Hi, we want our own delta robot case packing machine. Contract packers keep telling us that people still load their cartons by hand, and that they can't find staff for it. The machine should take flat-topped packs of 190 x 160 mm, 30 to 80 mm high, that arrive one by one at no fixed spacing. It loads them two by two into open cartons, with a quarter turn where the pattern asks for it. Packs up to 1 kg must run at 20 a minute, carton changes included. A few weigh 2 kg and may run slower. Rate the robot for 3 kg including whatever holds the pack.

Packs arrive at 1,000 mm above the floor and cartons at 680 mm. The cartons are 400 mm across the line and 360 mm along it, and weigh up to 12 kg full. Their side flaps are already folded down, but the leading and trailing ones still stand, 380 mm above the line, and mustn't catch the packs. The machine has to fit a floor space of 3.6 x 2.0 m with its doors shut, controls included. It's rolled into place, so keep it under 1,000 kg. Customers have 380 V three-phase and 6 bar air; stay within 4.2 kW. It's a dry, indoor hall, but the cartons are open, so nothing may drip into them.

Operators clear jams from the front and the back. Opening a door must stop everything, and a stop must not drop the pack. We expect to build 60 a year and want a build cost below €40,000 each. How and where things get made is up to you.

## Design

**What one carton asks of the robot**

Four packs at 20 a minute leave 12 s per carton. A pack is lifted about 50 mm, carried 660 mm across and lowered 370 mm. At 17 m/s² those moves take 0.11 + 0.39 + 0.30 s (2√(s/a)), so a return trip takes 1.6 s, or 1.8 s with gripping and release. Four trips are 7.2 s. Indexing the carton and moving the flaps add about 2 s.

The hardest place is the front row on the carton's floor, since the pack's centre lies about 100 mm from the front wall.

**Two lanes side by side under one robot**

Lanes in line would be simple to load, but the belts are 2,326 and 3,077 mm between their wheels, 5.4 m together. The floor space allows 3.6 m. So the lanes run side by side, 560 mm apart, and the robot hangs between them. The electrical cabinet lies under the rear deck, because a free-standing one would take floor of its own.

The frame is welded mostly from 100 x 100 x 4 mm steel tube. Bolted aluminium profile needs no welding jig, but at the same section it bends three times as far under the robot's reactions. Sawn tube and laser-cut sheet also need no moulds or dies at 60 a year, which serves the price. The robot's three pads are faced and drilled in one set-up after welding, so the base plate sits flat.

**Arms long enough for the front row**

The arms are 390 mm and the rods 930 mm, with the shoulders 2,035 mm above the floor. For a 30 mm pack in the front corner, one shoulder must span 1,260 mm in its arm's plane. Arms of 350 mm with rods of 880 mm reach only about 1,196 mm there. The chosen pair reaches about 1,288 mm, with that arm about 94° below level out of the 100° allowed.

Each shoulder has a 1 kW servo with a brake, on a 31:1 planetary reducer. That gives 92 N m rated, 275 N m peak and 3,000 × 6 / 31 = 580°/s. In the carton's front corners, the rod force with a 1 kg pack is estimated at 245 N. If both rods of a pair carried it, the arm would need 490 × 0.39 = 191 N m, plus what it takes to speed up the arm and its motor.

The arms are milled from 6061 aluminium, with pockets that leave a truss on a 6 mm web. Casting would save metal, but needs a pattern for only 180 arms a year, and the bores would still be machined. The rods are 16 mm carbon tubes with 1 mm walls. Even at 100 GPa they buckle only at π²EI/L² = 1.5 kN.

**Ball joints that need no grease over open cartons**

Stainless balls of 16 mm run dry in acetal liners. Two springs at each end of a rod pair hold the joints shut with 150 N. They unhook for service, and a worn liner is pushed out through a hole behind it. The reducers have lip seals and the spindle's bearings are sealed.

**Turning the pack without carrying a motor**

A turn motor on the moving platform would be direct, but motor and reducer weigh 2.5 kg of the 3 kg payload. They stand on the fixed base instead, and drive through two universal joints and a telescopic spline shaft. The shaft spans 728 to 1,312 mm between its joints. Arms and rods hanging straight need 1,308 mm, so the shaft is never pulled against its end. Upwards, the controller must limit the platform, and a urethane pad takes an overrun.

The drive gives 12 N m rated. A quarter turn of a 2 kg pack in 0.3 s needs 0.010 kg m² × 70 rad/s² = 0.7 N m.

**Holding the pack**

Six bellows cups with 15 mm lips pull 6 × 177 mm² × 0.085 MPa = 90 N. With a safety factor of 2 and a friction of 0.5, that holds 1 kg at 17 m/s² sideways, or 2.2 kg at 5 m/s². Each product's recipe therefore sets its acceleration. The gripper's air branches off ahead of the dump valve, so a stop leaves the vacuum on.

**Finding packs and moving cartons**

A camera under a hood finds each pack on a flat belt, and an encoder on the drive shaft tracks it to the robot. With that encoder, the belt needs no servo: a 120 W geared motor on an inverter does, which serves the price. It moves the belt at up to 0.43 m/s.

Cartons ride on a modular belt with flights every 432 mm, between guides 440 mm apart. Seven full cartons drag with 7 × 12 × 9.81 × 0.15 = 124 N on polyethylene strips. At a 51 mm radius that is 6.3 N m, against 25 N m from a 200 W geared motor and its chain.

**Keeping the end flaps open**

Two pneumatic paddles swing down about 75° from above the carton and press the flaps outwards. A 20 mm cylinder gives 188 N at 6 bar. Its lever grows from 13 to 47 mm, so the blade's tip presses with about 20 N at first and 70 N at the end. Both paddles slide on rails, with their axes 371 to 681 mm apart, to suit the carton.

**How the pieces are made**

Sheet parts are laser-cut and folded, conveyor beams are sawn from slotted profile, and shafts are turned. Housings and bearing plates are milled, because their bores and faces must agree. The exception is the drive cover, moulded in ABS at 180 a year. Its 3 mm wall tapers from 166 to 140 mm across so that it leaves the mould.

**Cables, assembly and service**

Cables rise inside the rear right post and reach the robot through two plugs, one for power and one for signals. The gripper's air tubes follow a rod in a conduit.

The frame gets its feet, cabinet and air panel first. The robot head, built on a bench, comes in through the front and is bolted up under the pads. Shaft, platform and rods follow. Both conveyors slide in from the side, then come the flap station, panels, hood and front doors. Setting pins zero the arms and the tool.

**Check against the brief**

The changes asked for below aren't in the model that follows. All of them must be made before it is released.

- *20 packs a minute at 1 kg:* to be tested, also with packs at uneven spacing; about 9 s of the 12 s are used on paper.
- *2 kg packs, 3 kg payload:* the grip suffices on paper at 5 m/s² on airtight tops; arm torque to be tested. A 2 kg pack leaves 1 kg for the gripper, whose mass isn't shown yet; it must be weighed, and lightened if it is over.
- *Quarter turn:* met, ±180°.
- *Packs 80 mm high:* met, but only just. Lifted by 45 mm, such a pack brings the platform to 1,286 mm. The controller's limit, still to be set, must be 1,290 mm, and over the middle the telescopic shaft is fully closed at 1,302 mm.
- *Front row:* met on reach for 30 mm packs; the clearance of the rods and the gripper's air tubes at the carton's walls and flaps is to be tested. Much thinner ones would have to drop the last few millimetres.
- *Belt heights:* met, 997 and 679 mm, with adjustable feet.
- *Cartons:* met for size and weight, with 420 mm clear under the raised paddles.
- *Flaps:* to be tested. The blades lean the flaps out rather than fold them flat, and the paddles need careful setting to clear the packs.
- *Floor space:* met without the tunnels asked for below, 3.27 m over the flights with the belt's tail fully out, and 1.74 m over the door handles.
- *Rolled into place:* partly missed. The frame has castors, but the carton conveyor stands on its own feet and must be moved separately. Its stands must get castors too, and a tie to the frame, so that both roll as one.
- *Mass:* estimated at 850 to 925 kg without the changes asked for here, which leaves 75 kg for them at worst; to be weighed with them. At the full 1,000 kg each castor would carry 250 kg of its 300 kg, but only on a flat floor where all four share. On an uneven one three may carry it all, so the frame needs castors for at least 1,000 / 3 = 333 kg each.
- *Power:* motors and 24 V supply total 3.96 kW at their ratings; the draw with losses is to be measured against 4.2 kW. The drives, inverters and 24 V supply run on 220 V between phase and neutral, so the buyer must be asked whether every customer's 380 V supply has a neutral; without one, the machine needs a transformer.
- *Air:* met, 6 bar.
- *No drips:* to be tested. The ball joints run dry, and the reducers, spindle bearings and spline nut are sealed, but no seals are specified for the universal joints' needle bearings. Each joint must get a rubber boot.
- *Clearing jams from front and back:* a pair of guard doors opens on each side; reaching past the flap station at the front is to be tested.
- *Stop on opening a door:* partly missed. Each of the four guard doors has a coded switch, and the drives brake under power. The lower doors and the hood's door have no switches, so opening them stops nothing; they must get coded switches too. The pack needs a longer stop than the arms' estimated 0.08 s, so the guard doors, which don't lock, must get locks that open only once the arms stand still. The new stopping time is to be tested, also to see whether the hood's door needs a lock.
- *Guarding at the belts:* missed by the machine alone. The sides are open for the belts, and the returning flights pass 51 mm over the carton stands. The brief promises no tunnels or fence in the line, so the machine must bring its own tunnels, closed round the returning flights too, and panels over the rest of the open sides. Their length, and whether their mouths also need light curtains, must be worked out within the 3.6 m and the 1,000 kg.
- *Pack held through a stop:* missed on paper at full speed. The vacuum stays on, but stopping from 3.3 m/s in 0.08 s takes about 41 m/s², and even without its safety factor the grip holds 1 kg only to 40 m/s². A 2 kg pack stopped from 1.8 m/s needs 23 m/s², against 18 m/s². The braking must be softer and keep the pack on its planned path, and the stop must be longer: 3.3 / 17 = 0.19 s with 1 kg and 1.8 / 5 = 0.36 s with 2 kg. The safety relay, which now cuts the drives' power after 0.2 s, must wait for that.
- *€40,000 at 60 a year:* not costed; parts, bought units and assembly must be priced before release. Sawn, cut and milled parts and the inverter-driven belts serve it; the cover's mould is the first thing to question.

One more limit: at full turning torque and full acceleration together in the carton's front left corner, the ball joints rely on friction to stay seated. The controller should cap the torque there.

design.py (build123d, millimetres) builds the pieces and their assembly, and ends with product, the parts list, where each made piece names the folder of its shop programs. Its other words: bodies: what moves as one, the first standing still; joins: how the copies of a body hold; joints: a tree, each at 0 in the pose drawn; stops: copies that meet at the end of a range; loops: pins that close a linkage; couples: gears, screws, belts and cables; springs: their two ends; cables: drawn only; order: each copy with the way it comes from, and how far; show: about six seconds of the product at work; yearly: how many are made in a year; spec: the ratings, loads, sizes and flows of such a product; drives: what moves each axis; tools: tool points with their payload. Part 1 of 7:

FILE: design.py
"""Case packing cell: a welded frame with a hanging four-axis delta robot, a product belt, a carton belt and two flap folders."""
import functools
import math
from collections import defaultdict
from contextlib import contextmanager

from build123d import *


def both(size):
    return (-size, size)


def spaced(first, last, count):
    return [first + (last - first) * k / (count - 1) for k in range(count)]

# ---------------------------------------------------------------- Sizes: standards
PITCH = {3: 0.5, 4: 0.7, 5: 0.8, 6: 1, 8: 1.25, 10: 1.5, 12: 1.75, 16: 2, 20: 2.5, 24: 3}  # ISO 261
CLEAR = {3: 3.4, 4: 4.5, 5: 5.5, 6: 6.6, 8: 9, 10: 11, 12: 13.5}  # ISO 273
CAP_HEAD = {3: (5.5, 2.5), 4: (7, 3), 5: (8.5, 4), 6: (10, 5), 8: (13, 6), 10: (16, 8), 12: (18, 10)}  # ISO 4762: head, key
BUTTON_HEAD = {4: (7.6, 2.2, 2.5), 5: (9.5, 2.75, 3), 6: (10.5, 3.3, 4), 8: (14, 4.4, 5)}  # ISO 7380: head, height, key
NUT = {5: (8, 4.7), 6: (10, 5.2), 8: (13, 6.8), 12: (18, 10.8), 24: (36, 21.5)}  # ISO 4032: flats, height
WASHER, HEAVY_WASHER = {12: (13, 24, 2.5)}, (8.4, 21, 4)  # ISO 7089 and DIN 7349: bore, outside, thickness
RIVET_NUT = {5: (7, 12), 6: (9, 14), 8: (11, 16)}  # hole, length
KEYS = {5: (5, 3, 2.3), 6: (6, 3.5, 2.8), 8: (7, 4, 3.3)}  # DIN 6885, by width: height, depth in the shaft and in the hub
BEARING = {7002: (15, 32, 9), 6001: (12, 28, 8), 6004: (20, 42, 12)}  # bore, outside, width
RING_SEAT = {number: round(sizes[1] - 0.015, 3) for number, sizes in BEARING.items()}  # M7, for an outer ring
LEAD_IN = 0.5

STEEL, SHEET, STAINLESS, TURNING_STAINLESS = "mild steel S235", "steel DC01", "stainless steel 304", "stainless steel 303"
ALUMINIUM, EXTRUDED, ACETAL = "aluminium 6061-T6", "aluminium 6063-T6", "acetal (POM)"
POLYETHYLENE = "HDPE"
WHITE, BLACK, SILVER, BRUSHED = "#e9e8e2 paint", "#121214 anodised", "aluminium", "stainless steel"
MATT = "#827d75 stainless steel"
X, Y, Z = Vector(1, 0, 0), Vector(0, 1, 0), Vector(0, 0, 1)
CUT = Mode.SUBTRACT

# ---------------------------------------------------------------- Sizes: delta robot
ROBOT_Y, ROBOT_TURN, SHOULDER_Z = 720, 15, 2035  # it hangs between the two lanes
ARM_ANGLES = (240, 0, 120)  # arms 1 to 3, from the base's X
SHOULDER_R, ARM_LENGTH, ROD_LENGTH, PLATFORM_R, BALL_SPAN = 200, 390, 930, 65, 100
ARM_UP, ARM_DOWN, BALL_SWING, TOOL_TURN = 40, 100, 40, 180  # they give a workspace 1100 across and 300 deep, over a cone of 170
PLATFORM_AT = Vector(0, ROBOT_Y - 388, 1262)
SHOULDER_RATIO, TURN_RATIO = 31, 10

BASE_T, LUG_R, LUG_SPAN, EYE_X, NOTCH_R = 20, 350, 54, 195, 175
BASE_SECTOR = [(215, -75, 20), (215, -36, 4), (NOTCH_R, -36, 9), (NOTCH_R, 30, 9), (290, 30, 40), (375, 49, 10), (349, 145, 10), (255, 120, 30), (150, 170, 40)]
HOUSING_HALF, HOUSING_FROM, HOUSING_T, HOUSING_R, SPIGOT_T = 85, 32, 80, 45, 15
HOUSING_SCREW_X, HOUSING_SCREW_Z, HOUSING_DOWEL_Z = 68, (20, 60), 40
HOUSING_ROOM, CABLE_HOLE, CABLE_HOLE_Z = 124, 24, 58
BASE_Z = SHOULDER_Z + HOUSING_HALF
STOP_BEYOND, STOP_ALONG, BUFFER_D, BUFFER_H, BUFFER_STUD = (0.5, 1), 65, 40, 15, 10  # the arm meets a buffer so many degrees above and below its range, and so far along
UPPER_STOP_H, UPPER_STOP_HEEL, UPPER_STOP_SCREW, UPPER_STOP_DOWEL = 20, -65, (-36, 10), -55
LOWER_STOP_T, LOWER_STOP_TOP, LOWER_STOP_SCREWS, LOWER_STOP_DOWELS = 44, -34, [(-70, 40), (-70, -2)], [(-70, 19), (-70, -22)]
DOWEL_SEAT, ARM_ZERO, TOOL_ZERO = 14, (68, -44), (22.5, 25)  # setting pins zero each arm at level, and the tool in line with the platform
DOWEL_SLOT, DOWEL_FLOAT, DOWEL_SLOT_DEPTH = {5: 5.02, 6: 6.02, 8: 8.02}, 1, 11  # for an m6 dowel that only clocks its piece: the slot's width (F8), its room either way, and its depth
COVER_WALL, COVER_SCREW_Z = 3, 8
COVER_INSIDE_R, COVER_SHUT_OFF = 2, 5  # the radius in its closed end, and the degrees by which its screw slots open
COVER_ROWS = [(0, 83, 24), (20, 82.8, 24), (278, 70, 20), (288, 63, 18)]  # along the axis, half width, corner facet

# Planetary reducer, size 90, with an ISO 9409-1-50-7-M6 output flange
FLANGE_D, FLANGE_AT, FLANGE_CIRCLE, REDUCER_PILOT, REDUCER_CIRCLE = 63, 22, 50, 90, 109
REDUCER_SEAT, REDUCER_RIM, REDUCER_END = 52, 8, 158
# Servo motors: frame, pilot, hole circle, shaft, lengths of stator, brake and encoder
ARM_SERVO, TURN_SERVO = (80, 70, 90, 19, 108, 40, 32), (60, 50, 70, 14, 76, 0, 30)
TURN_REDUCER_HALF, TURN_REDUCER_H, TURN_SHAFT = 31, 78, 37
ARM_CLAMP, TURN_CLAMP = (5, 15, 7, 143), (4, 11.5, 5, 64)  # the input hubs' screws: size and place

ARM_WIDTH, HUB_R, ELBOW_R, ARM_BACK_R, ARM_BELLY_R = 50, 45, 14, 580, 600
ARM_WEB, ARM_RIB, ARM_POCKET_R, HUB_ROOM, HUB_FLOOR = 6, 4, 4.5, 66, 8
HUB_SEAL, HUB_GROOVE = 63, (2.5, 4.5, 0.8)  # the plug's O-ring; its groove's start, end and depth in cords
ARM_TRUSS = (54, 54, 92, 128, 164, 200, 235, 269, 301, 333)  # nodes along the arm, on its back and its belly by turns
BALL_D, STUD_NECK, STUD_COLLAR, STUD_FLATS, STUD_THREAD = 16, 8, 14, 12, 16
STUD_SEAT = (BALL_SPAN - ARM_WIDTH) / 2
SOCKET_R, SOCKET_NECK, SOCKET_D, SOCKET_LENGTH, ROD_FROM, ROD_D = 13, 15, 19, 72, 42, 16
SOCKET_FACE, LINER_D, LINER_DEPTH, LINER_RIM, BALL_SEAT = -1.5, 18, 7, -1.5, 16.1  # socket and liner end short of the ball's middle
SPOOL_AT, SPOOL_SEAT, SPOOL_D, SPOOL_LENGTH, SPOOL_GROOVE, SPRING_D, SPRING_WIRE = 34, 8, 14, 9, 6, 11, 1.8
SPOOL_ROOT = SPRING_D - 2 * SPRING_WIRE  # the hooks keep the coils' bore

PLATFORM_T, PLATFORM_BOSS, PLATFORM_BORE = 20, 20, 28
TOOL_FLANGE_D, TOOL_FLANGE_T, TOOL_FLANGE_Z, TOOL_CIRCLE, TOOL_PILOT = 40, 10, -23, 31.5, 20  # ISO 9409-1-31.5-4-M5
TOOL_PILOT_H, TOOL_DOWEL_ANGLE, TOOL_DOWEL_OUT, TOOL_SLOT_DEPTH = 3, 45, 5, 6
YOKE_D, YOKE_FROM, YOKE_TO, YOKE_BORE, CROSS, CROSS_PIN, LOWER_CROSS_Z = 28, 18, 38, 14, 14, 6, 55
KEY, KEY_LENGTH, KEY_DEPTH = 5, 14, KEYS[5][1]
SPLINE_D, SPLINE_END, SPLINE_NUT_D, SPLINE_NUT_LENGTH, GUIDE_T = 16, 668, 26, 40, 8
SLEEVE_D, SLEEVE_LENGTH, SLEEVE_AT, TUBE_D, TUBE_BORE, TUBE_LAP, PLUG_END, PLUG_D = 33, 135, 553, 26, 22, 30, 42, 31
SLEEVE_SHOULDER, SHAFT_BUFFER_D, SHAFT_BUFFER_H = 4, 19, 10

GRIPPER_HALF, ADAPTER_T, MANIFOLD_H, TIE_HALF, CHAMBER_D = 24, 10, 68, 18, 30
PORT_Z, PORT_SPAN, DISC_D, DISC_T, CUP_R, CUPS, STEM_LENGTH, CUP_D, CUP_H = 42, 15, 155, 5, 41, 6, 42, 17, 16
STEM_TOP, ELBOW_THREAD, ELBOW_MOUTH = 9, 5, Vector(15, 0, 5)
EJECTOR_T, EJECTOR_HALF, EJECTOR_Z, EJECTOR_INLETS_Z, EJECTOR_SCREW = 20, 12, (24, 78), (36, 48), (7, 60)

PLUGS_AT, PLUG_SCREWS = ((75, 122), (128, -54)), (83, 32)  # connectors of size 10B, along and across arm 1
BOX_AT, BOX_SIZE, BOX_WALL, BOX_SCREW_X = (45, 105), (106, 72, 42), 3, 47
BOARD_SIZE, BOARD_T, BOARD_HOLES, SPACER_H = (78, 60), 1.6, (35, 26), 8
BOARD_PLUGS = {"J1": (-29, 0), "J2": (-18, 25), "J3": (0, 25), "J4": (18, 25), "J5": (0, -25)}  # supply, three brakes, button
BOARD_WAY, BASE_WAY, RELEASE_Y, TURN_WAY, BASE_EARTH = 14, 20, 24, Vector(-70, 0), Vector(20, -110)

# ---------------------------------------------------------------- Sizes: frame, panels and doors
FRAME_W, FRAME_D, FRAME_H, POST, WALL, RAIL_H = 1450, 1600, 2400, 100, 4, 50
FLOOR_GAP, FOOT_PLATE, SILL_TOP, MID_TOP = 155, (260, 220, 20), 760, 1300
OPEN_W, OPEN_D, POST_X, POST_FROM, ROOF_Z = FRAME_W - 2 * POST, FRAME_D - 2 * POST, (FRAME_W - POST) / 2, FLOOR_GAP + FOOT_PLATE[2], FRAME_H - POST
RAIL_TOP = POST_FROM + RAIL_H
CROSS_BEAM_Y, DIAGONAL_R, REAR_DROP, PAD_T, PAD_FROM = ROBOT_Y - 370, 440, 80, 15, 325
PAD_Z, PAD_ALLOWANCE = BASE_Z + BASE_T, 5
FOOT_D, FOOT_PAD_T, CASTOR_AT, CASTOR_HOLES, RISER_H, CASTOR_D, CASTOR_TRAIL = 125, 12, (150, 100), (36, 36), 40, 75, 38
CABLE_PORT, CABLE_PORT_X, CABLE_PORT_Z, CABLE_SLOT_Z, CABLE_ENTRY_Z = 56, 16, 1968, (2116, 2194), 560
POST_WAY, POST_WAY_IN, BEAM_WAY_Y, PANEL_BOLTS_X, PANEL_BOLT_IN, GRIP_VALVES_X = 60, 10, CROSS_BEAM_Y + 100, spaced(-450, 450, 3), 15, -420
PANEL_T, PANEL_DEPTH, SIDE_WINDOW, WINDOW_R, PANE_T, PANE_LAP, PANEL_SCREW_IN = 2, 25, (1100, 800), 50, 4, 30, 16
PANEL_SCREWS_Z, ROOF_T, BEACON_AT, BEACON_H = spaced(1370, 2230, 4), 1.5, (558, 1450), 352
PANEL_GAP, SWITCH, SWITCH_DROP, SWITCH_SCREW = 3, (18, 52, 13), 95, (13, 19)
LEAF_SWITCH_AT, LEAF_SWITCH_L, SWITCH_WAY_X = (45, 16), 36, -250  # over each guard door's free edge, sunk in the top beam
DOOR_STRIP, DOOR_STRIP_Y, CORNER_SLOPE = (560, 8, 3), 728, 20
DOOR_TIE_MOUNTS, POST_TIE_MOUNT = [(248, -220), (248, 245)], (668, 1785)
HOOK_X, HOOK_Z, HOOK_W, HOOK_SCREWS, HOOK_SWING, HOOK_T = 669, 619, 60, (16, 78), 110, 3

DOOR_W, DOOR_H, DOOR_DEPTH, DOOR_LIP, DOOR_WINDOW, DOOR_GAP, DOOR_SWING = 615, 1532, 25, 24, (450, 1320), 7.5, 180
DOOR_Z, DOOR_X, DOORS_OPEN = (SILL_TOP + ROOF_Z) / 2, OPEN_W / 2 - DOOR_GAP - DOOR_W / 2, (90, 84)
HINGES, HINGE_H, HINGE_T, KNUCKLE_R, HINGE_SCREW_Z, HINGE_POST_Y, HINGE_DOOR_X = spaced(-654, 654, 5), 64, 2.5, 4, 20, 50, 21
HANDLE_IN, HANDLE_LENGTH, HANDLE_SPAN, HANDLE, STANDOFF_D, STANDOFF_H = 42, 675, 600, 30, 32, 40
CATCH_TOP_X, CATCH_SILL_X, CATCH_LOW_X, CATCH_Y, CATCH_RISE, CATCH_SCREW = (84, 288), (84, 236), 84, 27, 18, (13, 12)
CLINCH_HOLE, HINGE_STRIP = 7.2, (20, 4)
LOW_DOOR_GAP, LOW_DOOR_T, LOW_DOOR_DEPTH, LOW_DOOR_SWING, PIVOT_AT, PIVOT_D, PIVOT_GAP = 5, 2, 24, 120, (15, 12.5), 8, 2.5
LOW_DOOR_W, LOW_DOOR_H = (OPEN_W - 3 * LOW_DOOR_GAP) / 2, SILL_TOP - POST - RAIL_TOP - 2 * LOW_DOOR_GAP
LOW_DOOR_Z, LOW_DOOR_X = (RAIL_TOP + SILL_TOP - POST) / 2, (LOW_DOOR_W + LOW_DOOR_GAP) / 2
LOCK_IN, LOCK_W, LOCK_H, LOCK_CUT, LOCK_AXIS = 36, 28, 92, (22, 80), 22
LOCK_GRIP, LOCK_SQUARE, MULLION, MULLION_Y, TONGUE, TONGUE_Z = 34.5, 7, (40, 6), 28, (32, 60), -60
CAM_W, CAM_T, PIVOT_SHOULDER, TOP_PIVOT_SHOULDER, DOOR_SEAL_T, DOOR_SEAL_H = 22, 4, 7.5, 10, 10, 7.5  # the seal is squeezed by 2.5, give or take the welded opening's 1 a side

# The control door, from its middle
MONITOR, MONITOR_Y, MONITOR_COVER, MONITOR_COVER_Y, VESA = (452, 290, 40), 374, (470, 415), 495, 100
TOUCH, TOUCH_Y, CONTROL_PLATE, CONTROL_PLATE_Y, BUTTONS_Y, BUTTONS_X = (267, 205, 36), -8, (297, 310), -48, -162, spaced(-104, 104, 5)
TRAY, TRAY_Y = (430, 207, 40), -426
LEAD_CLAMPS, LEAD_DEPTH = [Vector(135, -235), Vector(240, -640)], 85

CABINET_Y, CABINET_T, MOUNTING, MOUNTING_TOP, MOUNTING_T, MOUNTING_GAP = 1200, 2, (1160, 400), 298, 4, 10
AIR_PANEL_T = 2

# ---------------------------------------------------------------- Sizes: conveyors and hood
BAR, SLOT_MOUTH, SLOT_LIP, SLOT_W, SLOT_FLOOR, SLOT_DEPTH, CORE = 40, 8.2, 4, 20, 14, 11, 6.8  # profiles 40 x 40 and 40 x 80, slot 8
CARTON_Y, CARTON_HALF, CARTON_Z, CARTON_FROM, CARTON_TO = 400, 200, 625, -1295, 1660
CARTON_HEAD, CARTON_TAIL, CARTON_WHEEL_R, CARTON_BELT_W, CARTON_BELT_T, BELT_SAG = -1347, 1730, 48, 350, 6, 16  # the sag of the longest free span takes 165 N
FLIGHT_H, FLIGHT_T, FLIGHT_FIRST, FLIGHTS, FLIGHT_LINKS, LINK_PITCH = 30, 8, -1115, 15, 17, 25.4
FLIGHT_INDENT, RETURN_DROP, RETURN_SHOE, RETURN_FLAT, RETURN_SCREW, INNER_SHOES_X = 30, 15, (50, 45), 20, 13, both(300)  # the shoe's length and height
SHOE_SLEEVE_D, SHOE_SLEEVE_RIM = 12, (18, 1.5)
CARTON_CROSS_X, STRIP_Y, STRIP_W, STRIP_FOOT, STRIP_SCREW_X = spaced(-1150, 1500, 4), (-110, 110), 40, (12, 7), 1600
IDLER_FLOAT, STOP_BOXES_X, STOP_BOX, STOP_BOX_SCREW = 0.4, (-1170, 1515), (68, 50, 5), 26  # the box's side, depth and floor
STANDS_X, STAND_TOP, LEG_FROM, LEG_PLATE_T, STRETCHER_Z, TIE_Z = (-1026, 1366), 475, 105, 15, 338, 255
GUIDE_X, GUIDE_FLAT, GUIDE_FLARE, GUIDE_Z, GUIDE_H, GUIDE_SCREWS, GUIDE_SLOT = 170, 2358, (116, 42), 630, 92, (663, 907, 1151), 10
EYES_X, EYE_RISE, EYE_H, REAR_EYE = [GUIDE_X + x for x in both(GUIDE_FLAT / 2 + 90)], 45, 11, Vector(-950, 700)
SENSOR_BAR = [(-995, 632), (-700, 632), (-700, 745), (-984, 745), (-984, 731), (-905, 731), (-905, 716), (-995, 716)]
TAIL_PLATE, TAIL_SCREWS_X, TAIL_SLOT = (1561, 1780, 92, 15), (1580, 1622), (1697, 1753)
TAIL_SLOT_W, TAIL_JACK, TAIL_SEAT = 20.2, 80, 10
GUARD, GUARD_AT, GUARD_R, GUARD_DEPTH, GUARD_T = (205, 294), (-1308, 525), 26, 55, 1.5
HEAD_T, HEAD_SCREWS_X, MOTOR_DROP, CHAIN_R, PINION_R, CHAIN_Y = 15, (-1272, -1232), 218.5, 29, 17, 20  # the chain's 62 links are taut at 218.7
GEARMOTOR_FRAME, GEARMOTOR_CIRCLE, GEARMOTOR_SHAFT = 60, 52, 14  # the flights pass 103 over it, and ISO 13854 asks 100 for a hand
SHAFT_D, SHAFT_BODY, HUB_KEY, WHEEL_KEY, CHAIN_TAKE_UP = 20, 25, (6, 18), (8, 36), 2  # keys: width and length

PRODUCT_Y, PRODUCT_HALF, PRODUCT_Z, PRODUCT_FROM, PRODUCT_TO = 960, 150, 950, -750, 1500
PRODUCT_HEAD, PRODUCT_TAIL, ROLLER_R, PRODUCT_BELT_W, PRODUCT_BELT_T, BED_T = -800, 1526, 45, 250, 2, 5
PRODUCT_SIDES = [PRODUCT_Y + y for y in both(PRODUCT_HALF)]
PRODUCT_CROSS_X, PRODUCT_LEG_X, PRODUCT_STRETCHER_Z, BRACE_REACH = spaced(-520, 1380, 4), 635, 764, 280
SHOE_T, SHOE_SCREW_Y, SHOE_PLAY, JACK_IN, JACK_Z, JACK_LENGTH, BED_GAPS = 15, 32, 4, 25, 16, 25, (70, 58)
TAKE_UP, HEAD_TAKE_UP, PRODUCT_BOLTS_X = 12, 15, (75, 110)  # the head slides either way to suit the belt's length, and the tail is then jacked out by 10
SHOE_BOLTS_Y = [y + dy for y in PRODUCT_SIDES for dy in both(SHOE_SCREW_Y)]
END_PLATE, END_SCREWS_X = (1461, 1562), (1487, 1545)
STOP_PLATE_X, STOP_PLATE_L, STOP_PLATE_H = -400, 290, 78
UPPER_GUIDE_X, UPPER_GUIDE_Y, UPPER_GUIDE_Z, UPPER_GUIDE_FLAT, UPPER_BRACKETS, UPPER_SCREWS = -57, 650, 868, 930, 392, (23, 23)
PHOTOCELL_X = 145

HOOD_POSTS_X, HOOD_TOP, HOOD_MID_Z, HOOD_PANEL_T, HOOD_PANEL_LAP = (750, 1343), 1761, 1163, 8, 10.5
HOOD_TONGUE_T, HOOD_TONGUE_W = 7.6, 12  # the panels' edges are rebated from inside, since cast sheet is up to 0.35 off its thickness
HOOD_PLATES_X, HOOD_PLATE_SCREW_X, HOOD_LOCK_IN, HOOD_CROSS_IN = (822, 1252), 25, 48, 20
HOOD_SWING, HOOD_BUFFER, HOOD_BUFFER_OUT, HOOD_BUFFER_Z, HOOD_BRACKET_H = 90, (16, 10), 60, 1450, 70
SENSOR_BAR_T, EYE_PLATE_T, NIP_GUARD_T, NIP_BOLTS_X = 6, 3, 2, 95

# ---------------------------------------------------------------- Sizes: flap station
PORTAL, PORTAL_WALL, PORTAL_X, PORTAL_LENGTH, PORTAL_Y, PORTAL_TOP, PORTAL_FROM = 40, 4, -52, 898, 125, 1030, 764
PORTAL_POSTS, PORTAL_FACE = [PORTAL_X + x for x in both((PORTAL_LENGTH - PORTAL) / 2)], PORTAL_Y - PORTAL / 2
PORTAL_SLOT_X, PORTAL_SLOTS_Z, PORTAL_SLOT_L, PORTAL_FOOT_Y, PORTAL_FOOT_TOP, PORTAL_FOOT_T = 11, (806, 842, 878), 18, 72, 900, 6
PORTAL_BOLTS_X = [x + dx for x in PORTAL_POSTS for dx in both(PORTAL_SLOT_X)]
AIR_WAYS_X, AIR_WAY_Y, AIR_WAY_D = (-400, 215), 75, 22
CLAMP_BAR_H, CLAMP_BAR_T, CLAMP_Z, CLAMP_SLOT = 40, 8, 785, (355, 11)
RAIL_OFFSET, RAIL_LENGTH, RAIL_SIZE, CARRIAGE_TOP, CARRIAGE_HOLES = 263, 284, (20, 18), 30, (18, 16)
SCALE_OFFSET, SCALE_LENGTH, SCALE_W, SCALE_TICK = 215, 230, 20, 10
PADDLES_X, PADDLE_Z, PADDLE_TILT, BLADES_Y = (-272, 228), 1115, 15, (235, 415)
UPRIGHT_T, UPRIGHT_Y, SADDLE, SADDLE_SCREW_X, BLOCK_SCREW_X, BLOCK_DEPTH = 4, 99, (104, 52, 15), 42, 37, 40
UPRIGHT = [(-51, -37, 2), (-51, -128, 10), (-8, -153, 6), (-8, -350, 3), (114, -350, 4), (114, -311, 6), (54, -311, 4), (54, -37, 2)]  # from the paddle's axis, toward the middle
KNOB_X, CRANK_PIN, CYLINDER_PIN, CYLINDER_Y, EYE_W, CRANK_T, STROKE = 94, (-8, -47), (17, -285), 74, 15.8, 12, 50
PADDLE_SHAFT, PADDLE_BODY, HOLDER_TOP, HOLDER_W, BLADE = 12, 16, 22, 20, (-12, 32, 122, 32)  # blade: its tail, its lip's start and end, and height
BLADE_T, BLADE_EDGES = 3, (11, 23)  # its flat's edges, toward the lip and away from it

# ---------------------------------------------------------------- Sizes: cabinet and air panel
# Each unit: width, height, depth, and its places on the panel
UPPER_ROW, LOWER_ROW = 115, -130
SERVO_DRIVE, TURN_DRIVE, INVERTER = (55, 170, 175, [(x, UPPER_ROW) for x in (510, 440, 370)]), (40, 170, 150, [(305, UPPER_ROW)]), (70, 140, 135, [(205, UPPER_ROW), (115, UPPER_ROW)])
CONTROLLER, SUPPLY, FILTER = (150, 170, 110, [(-40, UPPER_ROW)]), (60, 130, 115, [(-200, UPPER_ROW)]), (60, 170, 90, [(-300, UPPER_ROW)])
BREAKER, SMALL_BREAKER, CONTACTOR = (54, 85, 75, [(-390, LOWER_ROW)]), (36, 85, 75, [(-320, LOWER_ROW)]), (45, 80, 90, [(-230, LOWER_ROW), (-170, LOWER_ROW)])
SAFETY_RELAY, BATTERIES = (45, 100, 115, [(-90, LOWER_ROW)]), (84, 70, 35, [(490, LOWER_ROW)])
TERMINALS, POWER_TERMINALS, DIN_RAIL = (360, 70, 58, [(240, LOWER_ROW)]), (140, 60, 48, [(-425, UPPER_ROW)]), (35, 27, 7.5)  # rail to EN 60715
DUCT_X, DUCT_W, DUCT_DEPTH, DUCT_SLOT, DUCT_PITCH, POWER_DUCT, SIGNAL_DUCT = (-490, 530), 40, 80, 8, 20, 275, -30  # power runs over the drives and signals under them
DUCT_FLOAT = 2  # either way, in the slots for its screws
SHIELD_CLAMPS_X, SHIELD_SCREWS_X, SHIELD_Z, SHIELD_RAILS = (520, 440, 380, 300, 200), (180, 340, 540), 12, (POWER_DUCT - 27, SIGNAL_DUCT + 27)
REGULATOR, VALVES, GRIP_VALVES = (60, 180, 58, [(-380, 0)]), (130, 100, 55, [(-150, 20)]), (40, 120, 50, [(0, 0)])
UNIT_TAB, UNIT_TAB_T, MAINS_AT, CABLE_WAY, WALL_WAY = 14, 3, (1345, 300), 50, Vector(0, LOWER_ROW)
ISOLATOR, ISOLATOR_X, ISOLATOR_HOLES, FAN, FAN_AT, FAN_HOLES = (60, 80, 75), -400, 24, (148, 125), (1345, 500), 68  # fan: frame and cut-out
MAINS_GLAND, MOTOR_GLAND = (32, 14), (16, 8)  # thread and cable
DECK_WAY, AIR_WAY, EARTH_AT, CABINET_LAP = (560, 1450), Vector(0, -130), Vector(-470, 25), 30


# ---------------------------------------------------------------- Features
def outline(corners):
    """A face through corners (x, y) or, rounded, (x, y, radius)."""
    points, edges, runs = [Vector(c[0], c[1]) for c in corners], [], []
    for k, (corner, here) in enumerate(zip(corners, points)):
        back, on = (points[k - 1] - here).normalized(), (points[(k + 1) % len(points)] - here).normalized()
        radius, half = corner[2] if len(corner) > 2 else 0, math.radians(back.get_angle(on)) / 2
        leg = radius / math.tan(half)
        runs.append((here + back * leg, radius and here + (back + on).normalized() * (radius / math.sin(half) - radius), here + on * leg))
    for (start, middle, end), following in zip(runs, runs[1:] + runs[:1]):
        if isinstance(middle, Vector):
            edges.append(Edge.make_three_point_arc(start, middle, end))
        if (following[0] - end).length > 1e-6:
            edges.append(Edge.make_line(end, following[0]))
    return Face(Wire(edges))


def rectangle(x0, x1, y0, y1, radius=0):
    return [(x0, y0, radius), (x1, y0, radius), (x1, y1, radius), (x0, y1, radius)]


def octagon(half_x, half_y, corner, radius):
    x, y = half_x - corner, half_y - corner
    return [(*p, radius) for p in ((half_x, -y), (half_x, y), (x, half_y), (-x, half_y), (-half_x, y), (-half_x, -y), (-x, -half_y), (x, -half_y))]


def polar(radius, angle, z=0):
    return Vector(radius * math.cos(math.radians(angle)), radius * math.sin(math.radians(angle)), z)


def ring(radius, count, start=0, z=0):
    return [polar(radius, start + 360 * k / count, z) for k in range(count)]


def swung(points, angle):
    """Points turned about Z; a third number, a height or a radius, stays."""
    return [(*tuple(Vector(p[0], p[1]).rotate(Axis.Z, angle))[:2], *p[2:]) for p in points]


def grid(xs, ys, zs):
    return [Vector(x, y, z) for x in xs for y in ys for z in zs]


def plate(corners, thickness, plane=Plane.XY, mode=Mode.ADD):
    extrude(plane * outline(corners), thickness, dir=plane.z_dir, mode=mode)


def turned(corners, plane=Plane.XY, mode=Mode.ADD):
    """Revolves corners (radius, z) about the plane's normal."""
    revolve(plane * (Plane.XZ * outline(corners)), Axis(plane.origin, plane.z_dir), mode=mode)


def block(xs, ys, zs, mode=Mode.ADD):
    with Locations((min(xs), min(ys), min(zs))):
        Box(*(max(s) - min(s) for s in (xs, ys, zs)), align=Align.MIN, mode=mode)


def peg(d, length, points, way=Z, mode=Mode.ADD):
    with Locations(*[Plane(Vector(p), z_dir=way).location for p in points]):
        Cylinder(d / 2, length, align=(Align.CENTER, Align.CENTER, Align.MIN), mode=mode)


def drill(d, depth, points, way=-Z):
    peg(d, depth, points, way, CUT)


def tap(d, depth, points, way=-Z):
    """Blind tapped holes: the core runs on for three pitches."""
    drill(d, depth, points, way)
    drill(round(d - PITCH[d], 1), depth + 3 * PITCH[d], points, way)


def ream(d, depth, points, way=-Z):
    """Blind holes for pins, ending in the drill's point."""
    for point in points:
        turned([(0, 0), (d / 2, 0), (d / 2, depth), (0, depth + 0.3 * d)], Plane(Vector(point), z_dir=way), CUT)


def seat(d, depth, point, way=-Z):
    """A bore with its lead-in."""
    turned([(0, 0), (d / 2 + LEAD_IN, 0), (d / 2, LEAD_IN), (d / 2, depth), (0, depth)], Plane(Vector(point), z_dir=way), CUT)


def countersink(d, depth, points):
    """Holes for ISO 10642 heads, down from the points."""
    for point in points:
        turned([(0, 0), (1.12 * d, 0), (CLEAR[d] / 2, CLEAR[d] / 2 - 1.12 * d), (CLEAR[d] / 2, -depth), (0, -depth)], Plane(Vector(point)), CUT)


def rivet_holes(d, wall, points, way=-Z):
    """Countersunk holes for flush rivet nuts."""
    r = RIVET_NUT[d][0] / 2
    for point in points:
        turned([(0, 0), (r + 1.5, 0), (r, 1.5), (r, wall), (0, wall)], Plane(Vector(point), z_dir=way), CUT)


def hexagon(flats, height, plane=Plane.XY, mode=Mode.ADD):
    plate([tuple(p)[:2] for p in ring(flats / math.sqrt(3), 6)], height, plane, mode)


def slot(a, b, width, depth, plane=Plane.XY):
    a, b = Vector(a), Vector(b)
    on = (b - a).normalized() * (width / 2)
    side = Z.cross(on)
    plate([(p.X, p.Y, width / 2) for p in (a - on - side, b + on - side, b + on + side, a - on + side)], depth, plane, CUT)


def folded(path, thickness, length, plane=Plane.XY):
    """Sheet whose right-hand face follows the path, bent at a radius of one thickness and drawn out along the plane's normal."""
    points = [Vector(p) for p in path]
    ways = [(b - a).normalized() for a, b in zip(points, points[1:])]
    right, left = [], []
    for k, point in enumerate(points):
        before, after = ways[max(k - 1, 0)], ways[min(k, len(ways) - 1)]
        inner, bend = point + Z.cross(before + after) * (thickness / (1 + before.dot(after))), before.cross(after).Z
        radii = (0, 0) if abs(bend) < 1e-6 else (2 * thickness, thickness) if bend > 0 else (thickness, 2 * thickness)
        right.append((point.X, point.Y, radii[0]))
        left.append((inner.X, inner.Y, radii[1]))
    plate(right + left[::-1], length, plane)


def pan(width, height, depth, thickness, lip=0):
    """Sheet with its outer face on z = 0, folded up on four sides and relieved at the corners; the sides at +X and -X may turn in by a lip."""
    relief = 3 * thickness
    for span, across, plane, turn_in in ((width, height, Plane.YZ, 0), (height, width, Plane.XZ, lip)):
        side = [(across / 2, 0), (across / 2, depth)] + [(across / 2 - turn_in, depth)] * bool(turn_in)
        folded([(-x, z) for x, z in side[::-1]] + side, thickness, span - 2 * relief, plane.offset(relief - span / 2))


def tube(width, height, wall, length, plane=Plane.XY):
    """Hollow section to EN 10219."""
    plate(rectangle(*both(width / 2), *both(height / 2), 1.5 * wall), length, plane)
    plate(rectangle(*both(width / 2 - wall), *both(height / 2 - wall), 0.5 * wall), length, plane, CUT)


def level(z):
    return Plane.XY.offset(z)


# ---------------------------------------------------------------- The list of pieces
PIECES = {}


def listed(make, entry):
    make = functools.cache(make)
    make.piece = make.__name__.removeprefix("make_").replace("_", " ").capitalize()
    PIECES[make.piece] = entry
    return make


def made(material, finish, **more):
    return lambda make: listed(make, {"folder": make.__name__.removeprefix("make_"), "material": material, "finish": finish, **more})


def bought(name, finish, grams, material="steel", **more):
    return lambda make: listed(make, {"bought": name, "finish": finish, "material": material, "grams": grams, **more})


def threads(d, length, points, way=-Z, male=False, pitch=None):
    return [{"male": male, "d": d, "pitch": pitch or PITCH[d], "from": list(Vector(p)), "to": list(Vector(p) + way * length)} for p in points]


def standard(piece, name, make, *sizes, **more):
    """A standard part in one of its sizes."""
    PIECES[piece] = {"bought": name, **more}
    sized = functools.partial(make, *sizes)
    sized.piece = piece
    return sized


# ---------------------------------------------------------------- Standard parts
@functools.cache
def make_cap_screw(d, length):
    head, key = CAP_HEAD[d]
    with BuildPart() as screw:
        turned([(0, -length), (0.4 * d, -length), (d / 2, 0.1 * d - length), (d / 2, 0), (head / 2, 0), (head / 2, 0.9 * d), (head / 2 - 0.1 * d, d), (0, d)])
        hexagon(key, 0.55 * d, level(0.45 * d), CUT)
    return screw.part


@functools.cache
def make_button_screw(d, length):
    head, height, key = BUTTON_HEAD[d]
    with BuildPart() as screw:
        turned([(0, -length), (0.4 * d, -length), (d / 2, 0.1 * d - length), (d / 2, 0), (head / 2, 0), (head / 2, 0.15 * height), (0.38 * head, 0.68 * height), (0.6 * key, height), (0, height)])
        hexagon(key, height, level(0.4 * height), CUT)
    return screw.part


@functools.cache
def make_set_screw(d, length):
    with BuildPart() as screw:
        turned([(0, -length), (0.38 * d, -length), (d / 2, 0.12 * d - length), (d / 2, 0), (0, 0)])
        hexagon(d / 2, d / 2, level(-d / 2), CUT)
    return screw.part


@functools.cache
def make_nut(d):
    flats, height = NUT[d]
    with BuildPart() as nut:
        hexagon(flats, height)
        drill(d, height, [(0, 0, height)])
    return nut.part


@functools.cache
def make_washer(d):
    bore, outside, thickness = WASHER[d]
    with BuildPart() as disc:
        turned(rectangle(bore / 2, outside / 2, 0, thickness))
    return disc.part


@bought("heavy washer DIN 7349, 8.4 x 21 x 4", "zinc steel", 9)
def make_heavy_washer():
    bore, outside, thickness = HEAVY_WASHER
    with BuildPart() as disc:
        turned(rectangle(bore / 2, outside / 2, 0, thickness))
    return disc.part


def make_nylon_nut():
    with BuildPart() as nut:
        hexagon(*NUT[12])
        turned([(0, NUT[12][1]), (8.45, NUT[12][1]), (7.2, 14.4), (0, 14.4)])
        drill(12, 14.4, [(0, 0, 0)], Z)
    return nut.part


@bought("all-metal flange lock nut M4", "zinc steel", 1.4, threads=threads(4, 4.6, [(0, 0, 4.6)]))
def make_flange_nut():
    with BuildPart() as nut:
        hexagon(7, 4.6)
        turned([(0, 0), (5, 0), (5, 0.8), (3.4, 1.5), (0, 1.5)])
        drill(4, 4.6, [(0, 0, 0)], Z)
    return nut.part


@functools.cache
def make_clinch_stud(d, length):
    with BuildPart() as pin:
        turned([(0, 0), (d / 2, 0), (d / 2, length - 0.12 * d), (0.38 * d, length), (0, length)])
    return pin.part


def rivet_nut(d):
    """Its flush head is z = 0."""
    r, length = RIVET_NUT[d][0] / 2 + 0.02, RIVET_NUT[d][1]
    with BuildPart() as nut:  # its shank is upset behind the wall when it is set
        turned([(d / 2 + 0.1, 0), (r + 1.48, 0), (r, -1.48), (r, -length), (d / 2, -length), (d / 2, -5), (d / 2 + 0.1, -5)])
    return nut.part


def rivet_nut_entry(d, grams):
    return bought(f"knurled rivet nut M{d}, countersunk head, grip 2 to 4.5", "zinc steel", grams, threads=threads(d, RIVET_NUT[d][1] - 5, [(0, 0, -5)]))


@rivet_nut_entry(5, 2)
def make_small_rivet_nut():
    return rivet_nut(5)


@rivet_nut_entry(6, 4)
def make_rivet_nut():
    return rivet_nut(6)


@rivet_nut_entry(8, 6)
def make_large_rivet_nut():
    return rivet_nut(8)


def shoulder_screw(shoulder, length, d, thread):
    """Its head bears on z = 0."""
    head, height, key = 13, 5.5, 4  # ISO 7379
    with BuildPart() as screw:
        turned([(0, -length - thread), (d / 2, -length - thread), (d / 2, -length), (shoulder / 2, -length), (shoulder / 2, 0), (head / 2, 0), (head / 2, height), (0, height)])
        hexagon(key, height, level(0.45 * height), CUT)
    return screw.part


def stud_buffer(d, height, stud_d, stud_length):
    """Stands on z = 0."""
    with BuildPart() as buffer:
        turned([(0, -stud_length), (stud_d / 2, -stud_length), (stud_d / 2, 0), (d / 2, 0), (d / 2, height, 2), (0, height)])
    return buffer.part


def parallel_key(width, length):
    """Lies along Z, with its bottom on x = 0."""
    with BuildPart() as key:
        plate(rectangle(*both(width / 2), *both(length / 2), width / 2), KEYS[width][0], Plane.YZ)
    return key.part


def thin_nut(d, flats):
    with BuildPart() as nut:
        hexagon(flats, 4)
        drill(d, 4, [(0, 0, 4)])
    return nut.part


@functools.cache
def make_dowel(d, length):
    with BuildPart() as pin:
        turned([(0, 0), (0.4 * d, 0), (d / 2, 0.1 * d), (d / 2, length - 0.1 * d), (0.4 * d, length), (0, length)])
    return pin.part


@functools.cache
def make_bearing_ring(number, outer):
    bore, outside, width = BEARING[number]
    split = (bore + 0.32 * (outside - bore)) / 2
    with BuildPart() as race:
        turned(rectangle(split + 0.25, outside / 2, 0, width) if outer else rectangle(bore / 2, split, 0, width))
    return race.part


@functools.cache
def make_countersunk_screw(d, length):
    with BuildPart() as screw:
        turned([(0, -length), (0.4 * d, -length), (d / 2, 0.1 * d - length), (d / 2, -0.62 * d), (1.12 * d, 0), (0, 0)])
        hexagon(0.6 * d, 0.4 * d, level(-0.4 * d), CUT)
    return screw.part


def sunk(d, length):
    return standard(f"Countersunk screw M{d}x{length}", f"ISO10642 M{d}x{length}", make_countersunk_screw, d, length)


def cap(d, length):
    return standard(f"Cap screw M{d}x{length}", f"ISO4762 M{d}x{length}", make_cap_screw, d, length)


def button(d, length):
    return standard(f"Button screw M{d}x{length}", f"ISO7380 M{d}x{length}", make_button_screw, d, length)


def grub(d, length):
    return standard(f"Set screw M{d}x{length}", f"ISO4026 M{d}x{length}", make_set_screw, d, length)


def nut(d):
    return standard(f"Nut M{d}", f"ISO4032 M{d}", make_nut, d)


def washer(d):
    return standard(f"Washer M{d}", f"ISO7089 M{d}", make_washer, d)


def stud(d, length):
    """Pressed in flush, and coated with its sheet."""
    return standard(f"Clinch stud M{d}x{length}", f"STUD M{d}x{length}", make_clinch_stud, d, length, finish=WHITE)


def dowel(d, length):
    return standard(f"Dowel {d}x{length}", f"ISO2338 {d}x{length}", make_dowel, d, length)


ANGULAR_BEARING = "angular contact ball bearing 7002, 15 x 32 x 9, 30 degrees, sealed, matched back to back with light preload, static rating 3.4 kN"


def race(number, outer):
    name, more = (ANGULAR_BEARING, {"finish": "steel", "material": "steel", "grams": 22 if outer else 10}) if number == 7002 else (f"BEARING {number}", {})
    return standard(f"Bearing {number} {'outer' if outer else 'inner'} ring", name, make_bearing_ring, number, outer, **more)


# ---------------------------------------------------------------- Robot: base and shoulders
def base_points(points, z):
    """Points given along and across an arm, for all three arms."""
    return [(x, y, z) for angle in ARM_ANGLES for x, y in swung(points, angle)]


LUG_BOLTS = base_points(swung([(LUG_R, side) for side in both(LUG_SPAN / 2)], ROBOT_TURN), 0)
HOUSING_SCREWS = [(SHOULDER_R + x, HOUSING_FROM + z) for x in both(HOUSING_SCREW_X) for z in HOUSING_SCREW_Z]
HOUSING_DOWELS = [(SHOULDER_R + x, HOUSING_FROM + HOUSING_DOWEL_Z) for x in both(HOUSING_SCREW_X)]
HOUSING_SLOTS = [swung([(HOUSING_DOWELS[1][0] + dx, HOUSING_DOWELS[1][1]) for dx in both(DOWEL_FLOAT)], angle) for angle in ARM_ANGLES]
PLUG_HOLES = grid(both(PLUG_SCREWS[0] / 2), both(PLUG_SCREWS[1] / 2), [0])
EYES = swung([(x, 0, BASE_T) for x in both(EYE_X)], -ROBOT_TURN)
BOARD_POSTS = grid(both(BOARD_HOLES[0]), both(BOARD_HOLES[1]), [0])
BOX_ORIGIN = Vector(*BOX_AT, BASE_T)
LUG_DOWELS = [polar(LUG_R, angle + ROBOT_TURN, BASE_T) for angle in ARM_ANGLES[1:]]
STOP_SCREWS = base_points([(SHOULDER_R + UPPER_STOP_SCREW[0], y) for y in both(UPPER_STOP_SCREW[1])], BASE_T)
STOP_DOWELS = [polar(SHOULDER_R + UPPER_STOP_DOWEL, angle, BASE_T) for angle in ARM_ANGLES]


@made(ALUMINIUM, BLACK)
def make_base_plate():
    with BuildPart() as base:
        plate([corner for angle in sorted(ARM_ANGLES) for corner in swung(BASE_SECTOR, angle)], BASE_T)
        seat(TURN_SERVO[1], BASE_T, (0, 0, BASE_T))
        drill(CLEAR[5], BASE_T, ring(TURN_SERVO[2] / 2, 4, 45, BASE_T))
        drill(CLEAR[12], BASE_T, LUG_BOLTS, Z)
        drill(CLEAR[8], BASE_T, base_points(HOUSING_SCREWS, BASE_T))
        drill(15, 9, base_points(HOUSING_SCREWS, BASE_T))
        drill(8, BASE_T, base_points(HOUSING_DOWELS[:1], BASE_T))
        for ends in HOUSING_SLOTS:  # the inner dowel places a housing, and the outer one clocks it
            slot(*ends, DOWEL_SLOT[8], DOWEL_SLOT_DEPTH)
        drill(8, BASE_T, LUG_DOWELS + STOP_DOWELS + STOP_SCREWS)
        drill(10, BASE_T, EYES)
        for u, v in PLUGS_AT:
            plate(swung(rectangle(u - 32, u + 32, v - 17, v + 17, 9), ARM_ANGLES[0]), BASE_T, mode=CUT)
            tap(4, 10, swung([(u + p.X, v + p.Y, BASE_T) for p in PLUG_HOLES], ARM_ANGLES[0]))
        drill(BASE_WAY, BASE_T, [BOX_ORIGIN])  # cable way into the brake box
        drill(BASE_WAY, BASE_T, [TURN_WAY], Z)  # cable way to the turn motor
        drill(16, BASE_T, [BOX_ORIGIN + Y * RELEASE_Y])  # M16 x 1 for the release button
        tap(4, 10, [BASE_EARTH], Z)
        tap(3, 8, [BOX_ORIGIN + p for p in BOARD_POSTS])
        tap(4, 10, [BOX_ORIGIN + X * x for x in both(BOX_SCREW_X)])
    return base.part


def cover_section(half, facet, inset):
    return octagon(half - inset, half - inset, facet - inset * (2 - math.sqrt(2)), 12 - inset)


COVER_FACET = (2 * COVER_ROWS[0][1] - COVER_ROWS[0][2]) / math.sqrt(2)
SPIGOT_INSET = COVER_WALL + 0.4

@made(ALUMINIUM, BLACK)
def make_drive_housing():
    """Z is the shoulder's axis, X points outward and Y down."""
    half, top = HOUSING_HALF, HOUSING_T + SPIGOT_T
    with BuildPart() as housing:
        plate([(-half, -half), (half, -half), (half, half, HOUSING_R), (-half, half, HOUSING_R)], HOUSING_T)
        plate(cover_section(*COVER_ROWS[0][1:], SPIGOT_INSET), SPIGOT_T, level(HOUSING_T))
        floor = REDUCER_SEAT - HOUSING_FROM
        drill(HOUSING_ROOM, top - floor, [(0, 0, top)])
        seat(REDUCER_PILOT, floor, (0, 0, floor))
        drill(5, floor, ring(REDUCER_CIRCLE / 2, 8, 22.5), Z)
        tap(8, 18, LOWER_STOP_SCREWS, Z)
        ream(8, DOWEL_SEAT, LOWER_STOP_DOWELS, Z)
        ream(6, DOWEL_SEAT, [ARM_ZERO], Z)
        tap(8, 22, grid(both(HOUSING_SCREW_X), [-half], HOUSING_SCREW_Z), Y)
        ream(8, DOWEL_SEAT, grid(both(HOUSING_SCREW_X), [-half], [HOUSING_DOWEL_Z]), Y)
        drill(CABLE_HOLE, half / 2, [(-half, 0, CABLE_HOLE_Z)], X)
        for out in ring(1, 4, 45):
            tap(4, 9, [out * (COVER_FACET - SPIGOT_INSET) + Z * (HOUSING_T + COVER_SCREW_Z)], -out)
    return housing.part


def cover_shell():
    with BuildPart() as hollow:
        loft([level(z - back) * outline(cover_section(half, facet, COVER_WALL)) for (z, half, facet), back in zip(COVER_ROWS, (0, 0, 1, COVER_WALL))], ruled=True)
        *_, shoulder, _, end = hollow.edges().group_by(Axis.Z)
        fillet(shoulder + end, COVER_INSIDE_R)
    with BuildPart() as shell:
        loft([level(z) * outline(cover_section(half, facet, 0)) for z, half, facet in COVER_ROWS], ruled=True)
        add(hollow.part, mode=CUT)
    return shell.part


COVER_SLOT_WAYS = [polar(1, 225), polar(1, 315)]


def cover_slot(out, mode=CUT):
    """The upper screws stand close under the base plate: they stay in, and the cover slides off them."""
    half, top = CLEAR[4] / 2, COVER_SCREW_Z + CLEAR[4] / 2
    mouth = half + top * math.tan(math.radians(COVER_SHUT_OFF))
    plate([(-mouth, 0), (mouth, 0), (half, top, 2), (-half, top, 2)], 3 * COVER_WALL, Plane(out * (COVER_FACET - 2 * COVER_WALL), x_dir=Z.cross(out), z_dir=out), mode)


@made("ABS", "#ececf0 plastic")
def make_drive_cover():
    with BuildPart() as cover:
        add(cover_shell())
        for out in COVER_SLOT_WAYS:
            cover_slot(out)
        for out in (polar(1, 45), polar(1, 135)):
            drill(CLEAR[4], 2 * COVER_WALL, [out * COVER_FACET + Z * COVER_SCREW_Z], -out)
    return cover.part


DRIVE_LEADS = ((7, -1.5), (5, 6.5), (3, -8.5))  # motor, encoder and brake: each cable's size and its place in the grommet


@bought(f"split cable grommet with three holes, ribbed, for a hole of {CABLE_HOLE}, EPDM", "black rubber", 6, "rubber EPDM")
def make_drive_grommet():
    with BuildPart() as bush:
        turned([(0, -12), (CABLE_HOLE / 2 + 0.04, -12), (CABLE_HOLE / 2 + 0.04, 0), (CABLE_HOLE / 2 + 2, 0), (CABLE_HOLE / 2 + 2, 2), (0, 2)])
        for d, across in DRIVE_LEADS:
            drill(d, 14, [(across, 0, 2)])
    return bush.part


@bought(f"ribbed cable sleeve for a hole of {BASE_WAY}, EPDM", "black rubber", 2, "rubber EPDM")
def make_base_grommet():
    r = BASE_WAY / 2
    with BuildPart() as bush:
        turned([(r - 1.2, -BASE_T), (r + 0.04, -BASE_T), (r + 0.04, 0), (r + 2, 0), (r + 2, 1.5), (r - 1.2, 1.5)])
    return bush.part


def arm_arc(back):
    """Centre and radius of the arc that touches hub and elbow: the arm's back, or its belly."""
    radius, sign = (ARM_BACK_R, -1) if back else (ARM_BELLY_R, 1)
    to_hub, to_elbow = radius + sign * HUB_R, radius + sign * ELBOW_R
    x = (to_hub**2 - to_elbow**2 + ARM_LENGTH**2) / (2 * ARM_LENGTH)
    return Vector(x, math.sqrt(to_hub**2 - x**2)), radius


def arm_edge(back, x, inset=0):
    centre, radius = arm_arc(back)
    return Vector(x, centre.Y - math.sqrt((radius + (-inset if back else inset)) ** 2 - (x - centre.X) ** 2))


FLANGE_HOLES = ring(FLANGE_CIRCLE / 2, 8)
FLANGE_SLOT = [FLANGE_HOLES[0] + X * dx for dx in both(DOWEL_FLOAT)]
ELBOW_THREADS = [t for side in both(1) for t in threads(8, STUD_THREAD + 2, [(ARM_LENGTH, 0, side * ARM_WIDTH / 2)], Z * -side)]


@made(ALUMINIUM, BLACK, threads=ELBOW_THREADS)
def make_upper_arm():
    """An arched beam with a truss of pockets in each side; axes as for the housing."""
    side, elbow = ARM_WIDTH / 2, X * ARM_LENGTH
    touch = {back: [centre + (end - centre).normalized() * radius for end in (Vector(), elbow)] for back in (True, False) for centre, radius in [arm_arc(back)]}
    nodes = [arm_edge(k % 2 == 0, x, ARM_RIB * 0.6) for k, x in enumerate(ARM_TRUSS)]
    with BuildPart() as arm:
        with BuildSketch():
            with BuildLine():
                for back in (True, False):
                    ThreePointArc(touch[back][0], arm_edge(back, ARM_LENGTH / 2), touch[back][1])
                ThreePointArc(touch[True][0], X * -HUB_R, touch[False][0])
                ThreePointArc(touch[True][1], elbow + X * ELBOW_R, touch[False][1])
            make_face()
        extrude(amount=side, both=True)
        for corners in zip(nodes, nodes[1:], nodes[2:]):
            sides = [(corners[k - 1] - corners[k - 2]).length for k in range(3)]
            centre = sum((c * s for c, s in zip(corners, sides)), Vector()) / sum(sides)
            room = (corners[1] - corners[0]).cross(corners[2] - corners[0]).length / sum(sides)
            pocket = [(*tuple(centre + (c - centre) * (1 - ARM_RIB / 2 / room))[:2], ARM_POCKET_R) for c in corners]
            for z in (-side, ARM_WEB / 2):
                plate(pocket, side - ARM_WEB / 2, level(z), CUT)
        seat(FLANGE_D, side - FLANGE_AT, (0, 0, side))
        seat(HUB_ROOM, side + HUB_FLOOR, (0, 0, -side), Z)
        drill(CLEAR[6], side, FLANGE_HOLES[1:], Z)
        slot(*FLANGE_SLOT, DOWEL_SLOT[6], side)  # the pilot centres the arm, and the flange's dowel clocks it
        drill(6, ARM_WEB, [(*ARM_ZERO, ARM_WEB / 2)])
        for end in both(1):
            tap(8, STUD_THREAD + 2, [elbow + Z * (end * side)], Z * -end)
    return arm.part


@made(ACETAL, "black plastic")
def make_hub_plug():
    """Its rim stands 2 off the arm, so that two screwdrivers lever it out."""
    r = HUB_ROOM / 2 + 0.04
    with BuildPart() as plug:
        turned([(0, -4), (r + 3.5, -4), (r + 4, -3.5), (r + 4, -2), (r + 1, -2), (r + 1, 0), (r, 0), (r, 7), (r - 1, 8), (r - 3, 8), (r - 3, 1), (0, 1)])
        turned(rectangle(HUB_ROOM / 2 - HUB_GROOVE[2] * SEAL_CORD, r + 1, *HUB_GROOVE[:2]), mode=CUT)
    return plug.part


def buffer_seat(back):
    """Where the buffer for the arm's back or belly stands, the way from there to the arm, and the ends of its block's face; axes as for the housing."""
    angle = -ARM_UP - STOP_BEYOND[0] if back else ARM_DOWN + STOP_BEYOND[1]
    touch, centre = (p.rotate(Axis.Z, angle) for p in (arm_edge(back, STOP_ALONG), arm_arc(back)[0]))
    way = (centre - touch).normalized() * (1 if back else -1)
    foot = touch - way * BUFFER_H
    return foot, way, [foot + Z.cross(way) * side for side in both(BUFFER_D / 2 + 1)]


@made(ALUMINIUM, BLACK)
def make_upper_stop():  # dowelled and screwed on the base plate, it hangs into the arm's notch
    (foot, way, (high, low)), sole, nose = buffer_seat(True), -HOUSING_HALF - BASE_T, NOTCH_R - SHOULDER_R + 6
    top = sole - UPPER_STOP_H
    with BuildPart() as stop:
        plate([(low.X, low.Y, 1), (high.X, high.Y, 1), (0, top, 4), (UPPER_STOP_HEEL, top, 4), (UPPER_STOP_HEEL, sole, 1), (nose, sole, 5.5), (nose, low.Y, 1)], BUFFER_D, level(-BUFFER_D / 2))
        drill(CLEAR[8], UPPER_STOP_H, grid([UPPER_STOP_SCREW[0]], [top], both(UPPER_STOP_SCREW[1])), Y)
        drill(8, UPPER_STOP_H, [(UPPER_STOP_DOWEL, top, 0)], Y)
        tap(8, BUFFER_STUD + 2, [foot], -way)
    return stop.part


LOWER_STOP_SLOT = [Vector(LOWER_STOP_DOWELS[1]) + Y * dy for dy in both(DOWEL_FLOAT)]


@made(ALUMINIUM, BLACK)
def make_lower_stop():  # dowelled and screwed on the housing's face, z = 0
    foot, way, (_, low) = buffer_seat(False)
    with BuildPart() as stop:
        plate([(low.X, low.Y, 0.5), ((foot.dot(way) - LOWER_STOP_TOP * way.Y) / way.X, LOWER_STOP_TOP, 4), (-HOUSING_HALF, LOWER_STOP_TOP, 4), (-HOUSING_HALF, low.Y, 20)], LOWER_STOP_T, level(-LOWER_STOP_T))
        drill(CLEAR[8], LOWER_STOP_T, LOWER_STOP_SCREWS)
        ream(8, DOWEL_SEAT, LOWER_STOP_DOWELS[:1])
        slot(*LOWER_STOP_SLOT, DOWEL_SLOT[8], DOWEL_SLOT_DEPTH, level(-DOWEL_SLOT_DEPTH))
        tap(8, BUFFER_STUD + 2, [foot + Z * (BUFFER_D / 2 - LOWER_STOP_T)], -way)
    return stop.part


@bought(f"urethane buffer {BUFFER_D} x {BUFFER_H}, 90 Shore A, on a steel plate with stud M8", "black rubber", 40, "rubber", threads=threads(8, BUFFER_STUD, [(0, 0, 0)], male=True))
def make_arm_buffer():
    """On a lever of 55 it takes an arm's 10 J at full speed within 2.6 degrees, with 8 kN or 6.4 MPa."""
    return stud_buffer(BUFFER_D, BUFFER_H, 8, BUFFER_STUD)


# ---------------------------------------------------------------- Robot: reducers and servo motors
ARM_REDUCER = "planetary reducer size 90, two stages 31:1, flange output, 130 N m rated, 390 N m peak, 3 arcmin, with output bearings and lip seal"
TURN_REDUCER = "planetary reducer size 60, 10:1, keyed shaft 14, 40 N m rated, with output bearings and lip seal"
ARM_MOTOR = "AC servo motor 1 kW, 3000 rpm, 3.18 N m rated, 9.55 N m peak, 220 V 5.5 A, with 24 V brake and 23-bit absolute encoder"
TURN_MOTOR = "AC servo motor 400 W, 3000 rpm, 1.27 N m rated, 3.8 N m peak, 220 V 2.8 A, with 23-bit absolute encoder"


def servo_holes(servo, z):
    return ring(servo[2] / 2, 4, 45, z)


@bought(ARM_REDUCER, "dark grey paint", 2600, threads=threads(6, 14, servo_holes(ARM_SERVO, REDUCER_END)))
def make_reducer_case():
    rim, r = REDUCER_SEAT + REDUCER_RIM, REDUCER_PILOT / 2 - 0.01
    with BuildPart() as case:
        plate(rectangle(-45, 45, -45, 45, 12), 30, level(REDUCER_END - 30))
        turned([(0, FLANGE_AT + 6), (r - 1, FLANGE_AT + 6), (r, FLANGE_AT + 7), (r, REDUCER_SEAT), (59, REDUCER_SEAT), (59, rim), (44, rim), (44, REDUCER_END - 30), (0, REDUCER_END - 30)])
        turned([(0, FLANGE_AT), (FLANGE_D / 2 + 0.05, FLANGE_AT), (FLANGE_D / 2 + 0.05, 50), (36.05, 50), (36.05, 95), (24.5, 95), (24.5, REDUCER_END - 4), (ARM_SERVO[1] / 2, REDUCER_END - 4), (ARM_SERVO[1] / 2, REDUCER_END), (0, REDUCER_END)], mode=CUT)
        drill(CLEAR[5], REDUCER_RIM, ring(REDUCER_CIRCLE / 2, 8, 22.5, rim))
        drill(6, 14, servo_holes(ARM_SERVO, REDUCER_END))
        drill(10, 45, [(ARM_CLAMP[1], 0, ARM_CLAMP[3])], Y)
    return case.part


@bought(ARM_REDUCER, "steel", 1200, threads=threads(6, 13, [p + Z * FLANGE_AT for p in FLANGE_HOLES[1:]], Z))
def make_reducer_output():
    with BuildPart() as carrier:
        turned([(0, FLANGE_AT + 6), (15.75, FLANGE_AT + 6), (15.75, FLANGE_AT), (FLANGE_D / 2 - 0.5, FLANGE_AT), (FLANGE_D / 2 - 0.01, FLANGE_AT + 0.5), (FLANGE_D / 2 - 0.01, 50.1), (36, 50.1), (36, 94.9), (8.05, 94.9), (8.05, 70), (0, 70)])
        drill(6, 13, [p + Z * FLANGE_AT for p in FLANGE_HOLES[1:]], Z)
        drill(6, 7, [FLANGE_HOLES[0] + Z * FLANGE_AT], Z)
    return carrier.part


def clamp_slit(d, x, y, z):
    """The slit and the screw's holes in a reducer's clamping hub."""
    block((0, 30), both(0.75), (z - 22, z + 10), CUT)
    drill(CLEAR[d], y, [(x, 0, z)], Y)
    drill(CAP_HEAD[d][0] + 0.5, 20, [(x, y, z)], Y)
    drill(d, 20, [(x, 0, z)], -Y)


def clamp_thread(d, x, y, z):
    return threads(d, 2 * d, [(x, -0.75, z)], -Y)


@bought(ARM_REDUCER, "steel", 300, threads=clamp_thread(*ARM_CLAMP))
def make_reducer_input():
    """Sun shaft with its clamping hub."""
    with BuildPart() as sun:
        turned([(0, 70.1), (8, 70.1), (8, 95.1), (20, 95.1), (20, REDUCER_END - 40), (24, REDUCER_END - 40), (24, REDUCER_END - 6), (ARM_SERVO[3] / 2, REDUCER_END - 6), (ARM_SERVO[3] / 2, REDUCER_END - 37), (0, REDUCER_END - 37)])
        clamp_slit(*ARM_CLAMP)
    return sun.part
